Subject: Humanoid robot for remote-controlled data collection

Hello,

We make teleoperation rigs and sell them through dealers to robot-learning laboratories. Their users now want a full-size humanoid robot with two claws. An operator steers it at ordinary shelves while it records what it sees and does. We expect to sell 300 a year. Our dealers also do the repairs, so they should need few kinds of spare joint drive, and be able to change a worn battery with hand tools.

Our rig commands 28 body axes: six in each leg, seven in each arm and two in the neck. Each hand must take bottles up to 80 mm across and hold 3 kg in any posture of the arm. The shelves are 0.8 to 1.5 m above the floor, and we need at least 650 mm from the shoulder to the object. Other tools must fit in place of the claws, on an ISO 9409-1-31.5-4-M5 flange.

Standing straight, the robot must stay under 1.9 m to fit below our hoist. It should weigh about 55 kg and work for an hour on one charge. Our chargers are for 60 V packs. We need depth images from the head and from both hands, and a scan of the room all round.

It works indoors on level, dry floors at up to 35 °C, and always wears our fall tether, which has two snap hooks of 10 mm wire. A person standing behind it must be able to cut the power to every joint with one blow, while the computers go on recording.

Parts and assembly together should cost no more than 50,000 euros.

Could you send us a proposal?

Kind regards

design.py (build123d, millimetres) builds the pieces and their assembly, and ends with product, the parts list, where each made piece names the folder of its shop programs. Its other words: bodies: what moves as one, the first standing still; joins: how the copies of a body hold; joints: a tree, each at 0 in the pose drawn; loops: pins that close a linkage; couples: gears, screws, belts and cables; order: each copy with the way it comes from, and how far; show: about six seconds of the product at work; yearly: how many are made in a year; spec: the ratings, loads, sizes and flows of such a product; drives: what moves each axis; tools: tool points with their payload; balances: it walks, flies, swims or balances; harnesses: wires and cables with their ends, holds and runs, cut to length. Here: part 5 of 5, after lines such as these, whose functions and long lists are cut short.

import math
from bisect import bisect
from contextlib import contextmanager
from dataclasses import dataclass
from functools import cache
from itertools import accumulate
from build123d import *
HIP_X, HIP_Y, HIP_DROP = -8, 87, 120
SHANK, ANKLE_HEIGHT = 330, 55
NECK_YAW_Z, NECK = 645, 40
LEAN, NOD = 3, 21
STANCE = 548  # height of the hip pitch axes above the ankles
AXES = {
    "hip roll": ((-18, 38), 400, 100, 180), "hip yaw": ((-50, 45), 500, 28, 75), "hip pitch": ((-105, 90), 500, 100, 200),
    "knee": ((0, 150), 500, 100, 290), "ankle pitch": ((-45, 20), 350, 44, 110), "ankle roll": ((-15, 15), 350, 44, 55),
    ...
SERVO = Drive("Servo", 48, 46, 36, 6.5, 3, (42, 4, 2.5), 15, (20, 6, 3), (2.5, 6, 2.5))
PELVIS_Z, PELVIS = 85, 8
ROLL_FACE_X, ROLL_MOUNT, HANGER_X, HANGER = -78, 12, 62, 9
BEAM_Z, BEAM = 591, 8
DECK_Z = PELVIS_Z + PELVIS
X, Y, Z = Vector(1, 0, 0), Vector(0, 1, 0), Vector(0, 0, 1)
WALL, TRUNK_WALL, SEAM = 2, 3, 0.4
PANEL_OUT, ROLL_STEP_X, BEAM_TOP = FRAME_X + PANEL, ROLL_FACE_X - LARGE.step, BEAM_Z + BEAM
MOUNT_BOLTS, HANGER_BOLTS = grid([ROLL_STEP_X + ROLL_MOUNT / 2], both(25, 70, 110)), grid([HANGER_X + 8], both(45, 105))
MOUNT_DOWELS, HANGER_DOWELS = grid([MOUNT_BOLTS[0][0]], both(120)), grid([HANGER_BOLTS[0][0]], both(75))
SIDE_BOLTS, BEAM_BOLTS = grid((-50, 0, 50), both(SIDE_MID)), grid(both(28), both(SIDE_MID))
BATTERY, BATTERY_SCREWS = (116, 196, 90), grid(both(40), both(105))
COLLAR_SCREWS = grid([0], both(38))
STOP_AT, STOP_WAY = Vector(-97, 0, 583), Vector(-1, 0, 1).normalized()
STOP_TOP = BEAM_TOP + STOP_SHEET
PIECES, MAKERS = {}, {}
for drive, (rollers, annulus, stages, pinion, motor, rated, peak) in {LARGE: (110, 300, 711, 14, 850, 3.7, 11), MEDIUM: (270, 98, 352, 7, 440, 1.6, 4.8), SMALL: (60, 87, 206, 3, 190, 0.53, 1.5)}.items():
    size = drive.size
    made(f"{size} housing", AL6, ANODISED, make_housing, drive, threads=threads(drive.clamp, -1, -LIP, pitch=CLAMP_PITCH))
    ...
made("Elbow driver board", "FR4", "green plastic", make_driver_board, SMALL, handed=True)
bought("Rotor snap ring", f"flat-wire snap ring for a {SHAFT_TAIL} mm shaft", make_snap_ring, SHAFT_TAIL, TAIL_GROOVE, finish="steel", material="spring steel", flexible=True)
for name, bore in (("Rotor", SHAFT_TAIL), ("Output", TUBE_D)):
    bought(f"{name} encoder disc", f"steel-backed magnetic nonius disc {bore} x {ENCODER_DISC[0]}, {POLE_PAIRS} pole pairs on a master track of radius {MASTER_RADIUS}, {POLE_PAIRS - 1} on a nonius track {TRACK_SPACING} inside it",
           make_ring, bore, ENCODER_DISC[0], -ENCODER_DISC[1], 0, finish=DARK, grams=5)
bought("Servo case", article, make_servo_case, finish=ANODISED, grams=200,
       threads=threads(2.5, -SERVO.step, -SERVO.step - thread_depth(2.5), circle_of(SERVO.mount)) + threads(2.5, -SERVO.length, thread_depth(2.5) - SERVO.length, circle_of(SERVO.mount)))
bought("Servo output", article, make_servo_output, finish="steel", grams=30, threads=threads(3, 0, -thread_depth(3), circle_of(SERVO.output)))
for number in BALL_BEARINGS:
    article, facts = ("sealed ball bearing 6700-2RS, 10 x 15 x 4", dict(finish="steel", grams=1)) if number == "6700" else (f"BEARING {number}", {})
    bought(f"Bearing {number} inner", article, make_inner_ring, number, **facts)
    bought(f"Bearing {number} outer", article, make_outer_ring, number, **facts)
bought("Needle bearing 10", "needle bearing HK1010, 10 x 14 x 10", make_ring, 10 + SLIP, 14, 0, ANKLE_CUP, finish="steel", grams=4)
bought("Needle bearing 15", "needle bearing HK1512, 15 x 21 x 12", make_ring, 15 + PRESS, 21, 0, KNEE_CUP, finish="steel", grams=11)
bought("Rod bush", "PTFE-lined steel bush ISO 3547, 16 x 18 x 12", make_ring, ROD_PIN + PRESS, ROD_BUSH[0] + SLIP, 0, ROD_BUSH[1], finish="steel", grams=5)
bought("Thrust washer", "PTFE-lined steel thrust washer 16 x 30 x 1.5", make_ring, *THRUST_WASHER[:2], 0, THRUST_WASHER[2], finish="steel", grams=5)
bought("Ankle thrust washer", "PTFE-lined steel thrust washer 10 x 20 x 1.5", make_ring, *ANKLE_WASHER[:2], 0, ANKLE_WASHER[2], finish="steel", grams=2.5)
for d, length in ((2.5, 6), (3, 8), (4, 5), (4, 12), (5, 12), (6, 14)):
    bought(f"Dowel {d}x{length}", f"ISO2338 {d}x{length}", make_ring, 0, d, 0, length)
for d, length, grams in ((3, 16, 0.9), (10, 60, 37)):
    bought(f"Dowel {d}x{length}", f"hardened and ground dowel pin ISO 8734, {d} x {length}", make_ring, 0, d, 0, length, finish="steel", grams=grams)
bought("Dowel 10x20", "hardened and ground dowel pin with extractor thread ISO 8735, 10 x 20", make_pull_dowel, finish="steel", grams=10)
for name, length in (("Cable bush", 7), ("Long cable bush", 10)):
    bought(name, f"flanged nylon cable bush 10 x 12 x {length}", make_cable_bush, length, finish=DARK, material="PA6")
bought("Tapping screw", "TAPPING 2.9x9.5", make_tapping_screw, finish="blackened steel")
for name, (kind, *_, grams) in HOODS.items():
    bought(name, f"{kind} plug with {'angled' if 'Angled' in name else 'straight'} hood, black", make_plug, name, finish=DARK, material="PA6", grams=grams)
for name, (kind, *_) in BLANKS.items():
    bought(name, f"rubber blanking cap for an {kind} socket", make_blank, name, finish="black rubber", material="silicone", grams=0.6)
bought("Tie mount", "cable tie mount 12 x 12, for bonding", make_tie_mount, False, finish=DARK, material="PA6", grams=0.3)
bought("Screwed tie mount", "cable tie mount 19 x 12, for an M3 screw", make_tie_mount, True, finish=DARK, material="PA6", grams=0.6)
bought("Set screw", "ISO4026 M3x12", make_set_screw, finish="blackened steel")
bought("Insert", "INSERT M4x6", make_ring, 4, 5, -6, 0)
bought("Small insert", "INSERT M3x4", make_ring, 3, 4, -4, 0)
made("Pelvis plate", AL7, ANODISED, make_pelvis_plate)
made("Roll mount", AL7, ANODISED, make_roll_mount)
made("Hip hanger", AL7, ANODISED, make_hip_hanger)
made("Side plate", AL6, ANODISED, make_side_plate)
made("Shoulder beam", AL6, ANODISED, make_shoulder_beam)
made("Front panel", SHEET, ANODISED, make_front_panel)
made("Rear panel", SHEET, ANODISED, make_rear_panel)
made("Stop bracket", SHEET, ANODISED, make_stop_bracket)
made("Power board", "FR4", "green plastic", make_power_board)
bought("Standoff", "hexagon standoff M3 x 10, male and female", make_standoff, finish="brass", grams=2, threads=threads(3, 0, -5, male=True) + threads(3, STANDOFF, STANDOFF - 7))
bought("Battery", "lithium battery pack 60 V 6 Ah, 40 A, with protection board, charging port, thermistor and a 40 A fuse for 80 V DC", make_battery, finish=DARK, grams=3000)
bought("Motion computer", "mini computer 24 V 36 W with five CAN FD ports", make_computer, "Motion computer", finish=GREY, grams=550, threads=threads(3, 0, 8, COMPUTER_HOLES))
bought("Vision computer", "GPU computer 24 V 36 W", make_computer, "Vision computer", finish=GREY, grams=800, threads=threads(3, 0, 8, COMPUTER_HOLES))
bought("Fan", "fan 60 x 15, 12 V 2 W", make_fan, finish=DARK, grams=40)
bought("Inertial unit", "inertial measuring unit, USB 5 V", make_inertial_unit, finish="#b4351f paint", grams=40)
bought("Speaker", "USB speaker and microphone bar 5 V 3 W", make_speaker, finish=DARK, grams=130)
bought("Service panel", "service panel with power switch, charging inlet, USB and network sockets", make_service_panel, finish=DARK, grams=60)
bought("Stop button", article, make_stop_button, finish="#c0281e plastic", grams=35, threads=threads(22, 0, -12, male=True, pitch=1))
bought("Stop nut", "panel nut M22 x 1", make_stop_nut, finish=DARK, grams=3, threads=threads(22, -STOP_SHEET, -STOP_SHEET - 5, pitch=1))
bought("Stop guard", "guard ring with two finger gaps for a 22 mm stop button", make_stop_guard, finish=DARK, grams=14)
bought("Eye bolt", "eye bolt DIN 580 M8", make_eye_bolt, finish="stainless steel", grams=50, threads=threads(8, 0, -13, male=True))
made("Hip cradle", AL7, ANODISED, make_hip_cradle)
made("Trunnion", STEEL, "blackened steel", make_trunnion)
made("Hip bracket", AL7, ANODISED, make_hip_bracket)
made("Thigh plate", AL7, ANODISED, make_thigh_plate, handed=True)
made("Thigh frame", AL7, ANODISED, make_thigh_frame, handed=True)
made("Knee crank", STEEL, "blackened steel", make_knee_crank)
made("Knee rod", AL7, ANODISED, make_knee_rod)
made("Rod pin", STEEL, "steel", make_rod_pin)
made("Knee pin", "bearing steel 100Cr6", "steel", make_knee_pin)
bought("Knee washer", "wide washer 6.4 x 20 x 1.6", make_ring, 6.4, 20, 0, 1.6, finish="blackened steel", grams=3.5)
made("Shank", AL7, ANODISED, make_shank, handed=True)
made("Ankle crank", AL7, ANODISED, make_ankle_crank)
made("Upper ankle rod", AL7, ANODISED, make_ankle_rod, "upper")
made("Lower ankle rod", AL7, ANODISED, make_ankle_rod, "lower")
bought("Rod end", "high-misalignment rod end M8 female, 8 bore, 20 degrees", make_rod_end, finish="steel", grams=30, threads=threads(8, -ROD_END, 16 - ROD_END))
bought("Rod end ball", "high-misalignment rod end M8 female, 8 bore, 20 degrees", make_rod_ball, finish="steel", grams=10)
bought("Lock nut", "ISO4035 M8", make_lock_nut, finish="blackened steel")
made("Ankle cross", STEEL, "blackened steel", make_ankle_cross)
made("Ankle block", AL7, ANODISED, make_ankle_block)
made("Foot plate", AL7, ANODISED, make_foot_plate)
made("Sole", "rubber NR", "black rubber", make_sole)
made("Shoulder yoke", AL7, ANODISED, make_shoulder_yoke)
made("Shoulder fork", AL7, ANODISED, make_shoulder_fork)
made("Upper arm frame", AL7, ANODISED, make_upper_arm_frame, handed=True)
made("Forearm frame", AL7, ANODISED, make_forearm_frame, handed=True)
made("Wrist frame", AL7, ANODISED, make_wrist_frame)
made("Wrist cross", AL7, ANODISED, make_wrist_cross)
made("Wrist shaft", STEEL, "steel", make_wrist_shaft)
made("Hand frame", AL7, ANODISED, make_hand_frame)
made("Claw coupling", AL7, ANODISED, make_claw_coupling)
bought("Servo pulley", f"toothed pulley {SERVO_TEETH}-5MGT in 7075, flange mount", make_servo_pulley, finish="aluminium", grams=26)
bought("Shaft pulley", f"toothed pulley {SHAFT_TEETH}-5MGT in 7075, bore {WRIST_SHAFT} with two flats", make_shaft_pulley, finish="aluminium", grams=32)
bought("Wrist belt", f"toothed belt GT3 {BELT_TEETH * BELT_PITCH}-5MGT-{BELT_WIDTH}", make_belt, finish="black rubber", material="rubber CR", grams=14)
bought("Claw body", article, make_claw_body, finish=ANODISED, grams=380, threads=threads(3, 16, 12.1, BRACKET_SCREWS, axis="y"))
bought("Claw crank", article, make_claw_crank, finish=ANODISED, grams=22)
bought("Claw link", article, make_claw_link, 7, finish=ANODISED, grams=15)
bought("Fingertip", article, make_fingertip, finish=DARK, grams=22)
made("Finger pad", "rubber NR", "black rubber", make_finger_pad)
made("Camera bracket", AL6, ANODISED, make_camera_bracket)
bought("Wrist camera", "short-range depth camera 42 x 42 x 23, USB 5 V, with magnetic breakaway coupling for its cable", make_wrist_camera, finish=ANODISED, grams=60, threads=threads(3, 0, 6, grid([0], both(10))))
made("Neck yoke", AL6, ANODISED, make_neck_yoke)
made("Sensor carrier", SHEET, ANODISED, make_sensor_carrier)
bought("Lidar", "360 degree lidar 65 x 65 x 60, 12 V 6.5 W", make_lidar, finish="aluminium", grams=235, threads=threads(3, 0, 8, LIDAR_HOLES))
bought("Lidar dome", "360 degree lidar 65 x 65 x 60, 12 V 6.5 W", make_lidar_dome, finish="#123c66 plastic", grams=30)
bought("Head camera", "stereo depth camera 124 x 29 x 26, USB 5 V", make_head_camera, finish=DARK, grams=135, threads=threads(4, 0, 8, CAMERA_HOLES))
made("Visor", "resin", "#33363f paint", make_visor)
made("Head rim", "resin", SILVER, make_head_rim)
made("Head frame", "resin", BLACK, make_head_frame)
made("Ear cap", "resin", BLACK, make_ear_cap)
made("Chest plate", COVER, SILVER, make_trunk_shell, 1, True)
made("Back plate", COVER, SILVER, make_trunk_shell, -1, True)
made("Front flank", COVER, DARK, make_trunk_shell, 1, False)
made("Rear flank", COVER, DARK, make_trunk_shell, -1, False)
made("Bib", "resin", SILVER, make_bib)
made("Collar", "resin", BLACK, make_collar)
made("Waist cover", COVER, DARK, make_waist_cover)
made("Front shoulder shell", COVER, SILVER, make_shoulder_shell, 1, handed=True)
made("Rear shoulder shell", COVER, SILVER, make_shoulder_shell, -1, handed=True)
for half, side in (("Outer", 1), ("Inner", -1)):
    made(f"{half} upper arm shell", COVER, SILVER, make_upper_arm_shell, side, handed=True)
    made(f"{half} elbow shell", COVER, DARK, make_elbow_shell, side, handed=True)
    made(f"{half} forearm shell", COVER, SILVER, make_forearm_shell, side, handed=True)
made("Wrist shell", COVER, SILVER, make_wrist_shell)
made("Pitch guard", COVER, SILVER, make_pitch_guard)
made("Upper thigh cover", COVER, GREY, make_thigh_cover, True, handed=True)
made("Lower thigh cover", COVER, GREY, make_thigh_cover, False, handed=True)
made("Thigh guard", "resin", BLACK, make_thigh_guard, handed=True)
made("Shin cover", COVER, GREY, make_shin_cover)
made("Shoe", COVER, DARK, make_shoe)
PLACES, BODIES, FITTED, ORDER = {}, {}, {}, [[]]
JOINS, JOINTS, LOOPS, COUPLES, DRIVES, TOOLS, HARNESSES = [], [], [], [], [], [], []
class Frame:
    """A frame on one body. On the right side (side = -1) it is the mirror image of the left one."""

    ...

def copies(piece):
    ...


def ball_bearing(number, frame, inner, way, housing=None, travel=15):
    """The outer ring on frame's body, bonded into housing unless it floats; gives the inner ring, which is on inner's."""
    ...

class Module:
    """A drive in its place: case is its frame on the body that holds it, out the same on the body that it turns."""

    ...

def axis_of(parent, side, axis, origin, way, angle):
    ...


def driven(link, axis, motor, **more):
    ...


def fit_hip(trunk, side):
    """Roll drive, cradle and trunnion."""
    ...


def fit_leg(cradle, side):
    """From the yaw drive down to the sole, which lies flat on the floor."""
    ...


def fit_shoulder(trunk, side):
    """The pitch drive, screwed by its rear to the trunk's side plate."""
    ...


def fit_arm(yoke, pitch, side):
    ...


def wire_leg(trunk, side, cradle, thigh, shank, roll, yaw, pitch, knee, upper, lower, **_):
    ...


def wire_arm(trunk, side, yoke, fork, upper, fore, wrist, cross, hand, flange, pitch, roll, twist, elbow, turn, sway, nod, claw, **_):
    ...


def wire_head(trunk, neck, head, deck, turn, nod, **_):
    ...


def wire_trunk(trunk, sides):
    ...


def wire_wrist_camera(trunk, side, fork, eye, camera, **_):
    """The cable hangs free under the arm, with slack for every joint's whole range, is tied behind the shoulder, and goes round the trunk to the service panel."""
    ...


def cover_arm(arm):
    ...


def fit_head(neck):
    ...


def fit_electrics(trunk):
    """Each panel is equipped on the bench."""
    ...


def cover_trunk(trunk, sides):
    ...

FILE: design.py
def fit_robot():
    hip = Rot(0, LEAN, 0) * Pos(HIP_X, 0, -HIP_DROP)
    trunk = Frame("trunk", Pos(0, 0, ANKLE_HEIGHT + STANCE - hip.position.Z) * Rot(0, 0, 180) * Rot(0, LEAN, 0))
    sides = {"left": trunk, "right": Frame("trunk", trunk.place, -1)}

    trunk.put("Roll mount")
    hips = {side: fit_hip(half, side) for side, half in sides.items()}
    for side, (cradle, _, trunnion) in hips.items():
        JOINS.append([ball_bearing("6902", sides[side].at((HANGER_X, HIP_Y, 0), X), cradle, Z), trunnion, "press"])
    trunk.put("Hip hanger", X, 15)
    for piece, spots in (("Roll mount-1", MOUNT_DOWELS), ("Hip hanger-1", HANGER_DOWELS)):
        trunk.dowels(5, 12, "z", PELVIS_Z - 7, 1, spots, piece)
    legs = {side: {"roll": roll, **fit_leg(cradle, side)} for side, (cradle, roll, _) in hips.items()}
    with trunk.group("trunk frame", Z, 10):
        trunk.put("Pelvis plate")
        for half in sides.values():
            half.put("Side plate", Z, 10)
        trunk.screws(4, 16, "z", PELVIS_Z, -1, SIDE_BOLTS)
    trunk.screws(6, 20, "z", DECK_Z, 1, MOUNT_BOLTS)
    trunk.screws(5, 16, "z", DECK_Z, 1, HANGER_BOLTS)
    trunk.at((0, 0, DECK_Z)).put("Battery", Z, 20)
    trunk.screws(5, 12, "z", DECK_Z + 4, 1, BATTERY_SCREWS)
    shoulders = {side: fit_shoulder(half, side) for side, half in sides.items()}

    neck = axis_of(trunk, "", "neck yaw", (0, 0, NECK_YAW_Z), Z, 0)
    with trunk.group("beam", Z, 10):
        trunk.put("Shoulder beam")
        turn = Module(SERVO, neck.body, trunk.at((0, 0, NECK_YAW_Z), Z, Y), neck, way=Z)
        turn.screw_rear(BEAM)
    trunk.screws(4, 16, "z", BEAM_TOP, 1, BEAM_BOLTS)
    stop = trunk.at(STOP_AT, STOP_WAY)
    with trunk.group("stop", Z, 50):
        trunk.put("Stop bracket")
        stop.put("Stop guard", Z, 10)
        stop.put("Stop button", Z, 60)
        stop.put("Stop nut", -Z, 30)
    trunk.put("Collar", Z, 60)
    trunk.screws(3, 12, "z", STOP_TOP + WALL, 1, COLLAR_SCREWS)
    turn.screw_output(5, bushed=neck.put("Neck yoke", Z, 10))
    driven(neck, "neck yaw", turn.motor)
    head = {"neck": neck, "turn": turn, **fit_head(neck)}

    arms = {side: fit_arm(*shoulders[side], side) for side in sides}
    fit_electrics(trunk)
    for side, half in sides.items():
        wire_leg(half, side, **legs[side])
        wire_arm(half, side, **arms[side])
    wire_head(trunk, **head)
    wire_trunk(trunk, sides)
    for arm in arms.values():
        cover_arm(arm)
    cover_trunk(trunk, sides)
    for side, half in sides.items():
        wire_wrist_camera(half, side, **arms[side])


fit_robot()

if __name__ == "__main__":
    assembly = Compound(children=[
        *copies("Large housing"),  # Large housing
        *copies("Large cap"),  # Large cap
        *copies("Large shield"),  # Large shield
        *copies("Large rotor shaft"),  # Large rotor shaft
        *copies("Large cable tube"),  # Large cable tube
        *copies("Large driver board"),  # Large driver board
        *copies("Large output bearing outer"),  # Large output bearing outer
        *copies("Large output bearing inner"),  # Large output bearing inner
        *copies("Large ring gear"),  # Large ring gear
        *copies("Large carrier"),  # Large carrier
        *copies("Large sun"),  # Large sun
        *copies("Large stator"),  # Large stator
        *copies("Large rotor"),  # Large rotor
        *copies("Large bearing nut"),  # Large bearing nut
        *copies("Large clamp ring"),  # Large clamp ring
        *copies("Large seal"),  # Large seal
        *copies("Medium housing"),  # Medium housing
        *copies("Medium cap"),  # Medium cap
        *copies("Medium shield"),  # Medium shield
        *copies("Medium rotor shaft"),  # Medium rotor shaft
        *copies("Medium cable tube"),  # Medium cable tube
        *copies("Medium driver board"),  # Medium driver board
        *copies("Medium output bearing outer"),  # Medium output bearing outer
        *copies("Medium output bearing inner"),  # Medium output bearing inner
        *copies("Medium ring gear"),  # Medium ring gear
        *copies("Medium carrier"),  # Medium carrier
        *copies("Medium sun"),  # Medium sun
        *copies("Medium stator"),  # Medium stator
        *copies("Medium rotor"),  # Medium rotor
        *copies("Medium bearing nut"),  # Medium bearing nut
        *copies("Medium clamp ring"),  # Medium clamp ring
        *copies("Medium seal"),  # Medium seal
        *copies("Small housing"),  # Small housing
        *copies("Small cap"),  # Small cap
        *copies("Small shield"),  # Small shield
        *copies("Small rotor shaft"),  # Small rotor shaft
        *copies("Small cable tube"),  # Small cable tube
        *copies("Small driver board"),  # Small driver board
        *copies("Small output bearing outer"),  # Small output bearing outer
        *copies("Small output bearing inner"),  # Small output bearing inner
        *copies("Small ring gear"),  # Small ring gear
        *copies("Small carrier"),  # Small carrier
        *copies("Small sun"),  # Small sun
        *copies("Small stator"),  # Small stator
        *copies("Small rotor"),  # Small rotor
        *copies("Small bearing nut"),  # Small bearing nut
        *copies("Small clamp ring"),  # Small clamp ring
        *copies("Small seal"),  # Small seal
        *copies("Elbow driver board"),  # Elbow driver board
        *copies("Elbow driver board right"),  # Elbow driver board right
        *copies("Rotor snap ring"),  # Rotor snap ring
        *copies("Rotor encoder disc"),  # Rotor encoder disc
        *copies("Output encoder disc"),  # Output encoder disc
        *copies("Servo case"),  # Servo case
        *copies("Servo output"),  # Servo output
        *copies("Bearing 6700 inner"),  # Bearing 6700 inner
        *copies("Bearing 6700 outer"),  # Bearing 6700 outer
        *copies("Bearing 6900 inner"),  # Bearing 6900 inner
        *copies("Bearing 6900 outer"),  # Bearing 6900 outer
        *copies("Bearing 6802 inner"),  # Bearing 6802 inner
        *copies("Bearing 6802 outer"),  # Bearing 6802 outer
        *copies("Bearing 6902 inner"),  # Bearing 6902 inner
        *copies("Bearing 6902 outer"),  # Bearing 6902 outer
        *copies("Needle bearing 10"),  # Needle bearing 10
        *copies("Needle bearing 15"),  # Needle bearing 15
        *copies("Rod bush"),  # Rod bush
        *copies("Thrust washer"),  # Thrust washer
        *copies("Ankle thrust washer"),  # Ankle thrust washer
        *copies("Dowel 2.5x6"),  # Dowel 2.5x6
        *copies("Dowel 3x8"),  # Dowel 3x8
        *copies("Dowel 4x5"),  # Dowel 4x5
        *copies("Dowel 4x12"),  # Dowel 4x12
        *copies("Dowel 5x12"),  # Dowel 5x12
        *copies("Dowel 6x14"),  # Dowel 6x14
        *copies("Dowel 3x16"),  # Dowel 3x16
        *copies("Dowel 10x60"),  # Dowel 10x60
        *copies("Dowel 10x20"),  # Dowel 10x20
        *copies("Cable bush"),  # Cable bush
        *copies("Long cable bush"),  # Long cable bush
        *copies("Tapping screw"),  # Tapping screw
        *copies("Supply plug"),  # Supply plug
        *copies("Bus plug"),  # Bus plug
        *copies("Angled bus plug"),  # Angled bus plug
        *copies("Supply socket blank"),  # Supply socket blank
        *copies("Rim socket blank"),  # Rim socket blank
        *copies("Upright socket blank"),  # Upright socket blank
        *copies("Tie mount"),  # Tie mount
        *copies("Screwed tie mount"),  # Screwed tie mount
        *copies("Set screw"),  # Set screw
        *copies("Insert"),  # Insert
        *copies("Small insert"),  # Small insert
        *copies("Pelvis plate"),  # Pelvis plate
        *copies("Roll mount"),  # Roll mount
        *copies("Hip hanger"),  # Hip hanger
        *copies("Side plate"),  # Side plate
        *copies("Shoulder beam"),  # Shoulder beam
        *copies("Front panel"),  # Front panel
        *copies("Rear panel"),  # Rear panel
        *copies("Stop bracket"),  # Stop bracket
        *copies("Power board"),  # Power board
        *copies("Standoff"),  # Standoff
        *copies("Battery"),  # Battery
        *copies("Motion computer"),  # Motion computer
        *copies("Vision computer"),  # Vision computer
        *copies("Fan"),  # Fan
        *copies("Inertial unit"),  # Inertial unit
        *copies("Speaker"),  # Speaker
        *copies("Service panel"),  # Service panel
        *copies("Stop button"),  # Stop button
        *copies("Stop nut"),  # Stop nut
        *copies("Stop guard"),  # Stop guard
        *copies("Eye bolt"),  # Eye bolt
        *copies("Hip cradle"),  # Hip cradle
        *copies("Trunnion"),  # Trunnion
        *copies("Hip bracket"),  # Hip bracket
        *copies("Thigh plate"),  # Thigh plate
        *copies("Thigh plate right"),  # Thigh plate right
        *copies("Thigh frame"),  # Thigh frame
        *copies("Thigh frame right"),  # Thigh frame right
        *copies("Knee crank"),  # Knee crank
        *copies("Knee rod"),  # Knee rod
        *copies("Rod pin"),  # Rod pin
        *copies("Knee pin"),  # Knee pin
        *copies("Knee washer"),  # Knee washer
        *copies("Shank"),  # Shank
        *copies("Shank right"),  # Shank right
        *copies("Ankle crank"),  # Ankle crank
        *copies("Upper ankle rod"),  # Upper ankle rod
        *copies("Lower ankle rod"),  # Lower ankle rod
        *copies("Rod end"),  # Rod end
        *copies("Rod end ball"),  # Rod end ball
        *copies("Lock nut"),  # Lock nut
        *copies("Ankle cross"),  # Ankle cross
        *copies("Ankle block"),  # Ankle block
        *copies("Foot plate"),  # Foot plate
        *copies("Sole"),  # Sole
        *copies("Shoulder yoke"),  # Shoulder yoke
        *copies("Shoulder fork"),  # Shoulder fork
        *copies("Upper arm frame"),  # Upper arm frame
        *copies("Upper arm frame right"),  # Upper arm frame right
        *copies("Forearm frame"),  # Forearm frame
        *copies("Forearm frame right"),  # Forearm frame right
        *copies("Wrist frame"),  # Wrist frame
        *copies("Wrist cross"),  # Wrist cross
        *copies("Wrist shaft"),  # Wrist shaft
        *copies("Hand frame"),  # Hand frame
        *copies("Claw coupling"),  # Claw coupling
        *copies("Servo pulley"),  # Servo pulley
        *copies("Shaft pulley"),  # Shaft pulley
        *copies("Wrist belt"),  # Wrist belt
        *copies("Claw body"),  # Claw body
        *copies("Claw crank"),  # Claw crank
        *copies("Claw link"),  # Claw link
        *copies("Fingertip"),  # Fingertip
        *copies("Finger pad"),  # Finger pad
        *copies("Camera bracket"),  # Camera bracket
        *copies("Wrist camera"),  # Wrist camera
        *copies("Neck yoke"),  # Neck yoke
        *copies("Sensor carrier"),  # Sensor carrier
        *copies("Lidar"),  # Lidar
        *copies("Lidar dome"),  # Lidar dome
        *copies("Head camera"),  # Head camera
        *copies("Visor"),  # Visor
        *copies("Head rim"),  # Head rim
        *copies("Head frame"),  # Head frame
        *copies("Ear cap"),  # Ear cap
        *copies("Chest plate"),  # Chest plate
        *copies("Back plate"),  # Back plate
        *copies("Front flank"),  # Front flank
        *copies("Rear flank"),  # Rear flank
        *copies("Bib"),  # Bib
        *copies("Collar"),  # Collar
        *copies("Waist cover"),  # Waist cover
        *copies("Front shoulder shell"),  # Front shoulder shell
        *copies("Front shoulder shell right"),  # Front shoulder shell right
        *copies("Rear shoulder shell"),  # Rear shoulder shell
        *copies("Rear shoulder shell right"),  # Rear shoulder shell right
        *copies("Outer upper arm shell"),  # Outer upper arm shell
        *copies("Outer upper arm shell right"),  # Outer upper arm shell right
        *copies("Outer elbow shell"),  # Outer elbow shell
        *copies("Outer elbow shell right"),  # Outer elbow shell right
        *copies("Outer forearm shell"),  # Outer forearm shell
        *copies("Outer forearm shell right"),  # Outer forearm shell right
        *copies("Inner upper arm shell"),  # Inner upper arm shell
        *copies("Inner upper arm shell right"),  # Inner upper arm shell right
        *copies("Inner elbow shell"),  # Inner elbow shell
        *copies("Inner elbow shell right"),  # Inner elbow shell right
        *copies("Inner forearm shell"),  # Inner forearm shell
        *copies("Inner forearm shell right"),  # Inner forearm shell right
        *copies("Wrist shell"),  # Wrist shell
        *copies("Pitch guard"),  # Pitch guard
        *copies("Upper thigh cover"),  # Upper thigh cover
        *copies("Upper thigh cover right"),  # Upper thigh cover right
        *copies("Lower thigh cover"),  # Lower thigh cover
        *copies("Lower thigh cover right"),  # Lower thigh cover right
        *copies("Thigh guard"),  # Thigh guard
        *copies("Thigh guard right"),  # Thigh guard right
        *copies("Shin cover"),  # Shin cover
        *copies("Shoe"),  # Shoe
        *copies("Cap screw M2x6"),  # Cap screw M2x6
        *copies("Cap screw M4x16"),  # Cap screw M4x16
        *copies("Cap screw M4x14"),  # Cap screw M4x14
        *copies("Cap screw M6x22"),  # Cap screw M6x22
        *copies("Sunk screw M3x12"),  # Sunk screw M3x12
        *copies("Cap screw M3x10"),  # Cap screw M3x10
        *copies("Cap screw M5x25"),  # Cap screw M5x25
        *copies("Sunk screw M6x18"),  # Sunk screw M6x18
        *copies("Cap screw M6x10"),  # Cap screw M6x10
        *copies("Sunk screw M6x20"),  # Sunk screw M6x20
        *copies("Sunk screw M6x25"),  # Sunk screw M6x25
        *copies("Sunk screw M4x14"),  # Sunk screw M4x14
        *copies("Sunk screw M5x16"),  # Sunk screw M5x16
        *copies("Cap screw M3x6"),  # Cap screw M3x6
        *copies("Cap screw M8x20"),  # Cap screw M8x20
        *copies("Cap screw M8x25"),  # Cap screw M8x25
        *copies("Cap screw M3x8"),  # Cap screw M3x8
        *copies("Sunk screw M3x10"),  # Sunk screw M3x10
        *copies("Cap screw M6x20"),  # Cap screw M6x20
        *copies("Cap screw M5x16"),  # Cap screw M5x16
        *copies("Cap screw M5x12"),  # Cap screw M5x12
        *copies("Cap screw M3x18"),  # Cap screw M3x18
        *copies("Cap screw M2.5x12"),  # Cap screw M2.5x12
        *copies("Cap screw M2.5x8"),  # Cap screw M2.5x8
        *copies("Cap screw M4x8"),  # Cap screw M4x8
        *copies("Cap screw M5x20"),  # Cap screw M5x20
        *copies("Sunk screw M3x14"),  # Sunk screw M3x14
        *copies("Cap screw M3x20"),  # Cap screw M3x20
        *copies("Cap screw M4x20"),  # Cap screw M4x20
        *copies("Sunk screw M4x16"),  # Sunk screw M4x16
        *copies("Sunk screw M2.5x10"),  # Sunk screw M2.5x10
        *copies("Cap screw M3x12"),  # Cap screw M3x12
        *copies("Sunk screw M3x22"),  # Sunk screw M3x22
        *copies("Sunk screw M3x8"),  # Sunk screw M3x8
    ])


def moves(side, axes, angles):
    return {f"{side} {axis}": angle for axis, angle in zip(axes, angles)}


LEG_AXES, ARM_AXES = list(AXES)[:6], list(AXES)[6:13]
STRIDE, AS_DRAWN = (8, 15, -25, 42, -14, -8), (0,) * 7
SHOW = [
    {**moves("left", ARM_AXES, (0, 0, 0, 15, 0, 0, 15)), "left claw": 42, "neck yaw": 35, "neck pitch": -16},
    {"left claw": 10},
    {**moves("left", ARM_AXES, (55, -35, 65, -25, 24, -15, 24)), **moves("right", ARM_AXES, (-45, 22, 12, 25, 40, -20, -25)), "right claw": -34, "neck yaw": -15, "neck pitch": -8},
    moves("left", LEG_AXES, STRIDE), moves("left", LEG_AXES, AS_DRAWN), moves("right", LEG_AXES, STRIDE), moves("right", LEG_AXES, AS_DRAWN)]

product = {
    "name": "Teleoperated humanoid robot",
    "yearly": 300,
    "pieces": PIECES,
    "bodies": BODIES,
    "joins": JOINS,
    "joints": JOINTS,
    "loops": LOOPS,
    "couples": COUPLES,
    "drives": DRIVES,
    "tools": TOOLS,
    "harnesses": HARNESSES,
    "order": ORDER[0],
    "balances": True,  # no body axis has a brake: without power it hangs on its tether by the two eye bolts
    "show": [{"move": move, "seconds": seconds} for move, seconds in zip(SHOW, (1.2, 0.6, 2, 0.6, 0.6, 0.6, 0.6))],
    "spec": {"grams": 55000, "volts": 60, "run_hours": 1},
}
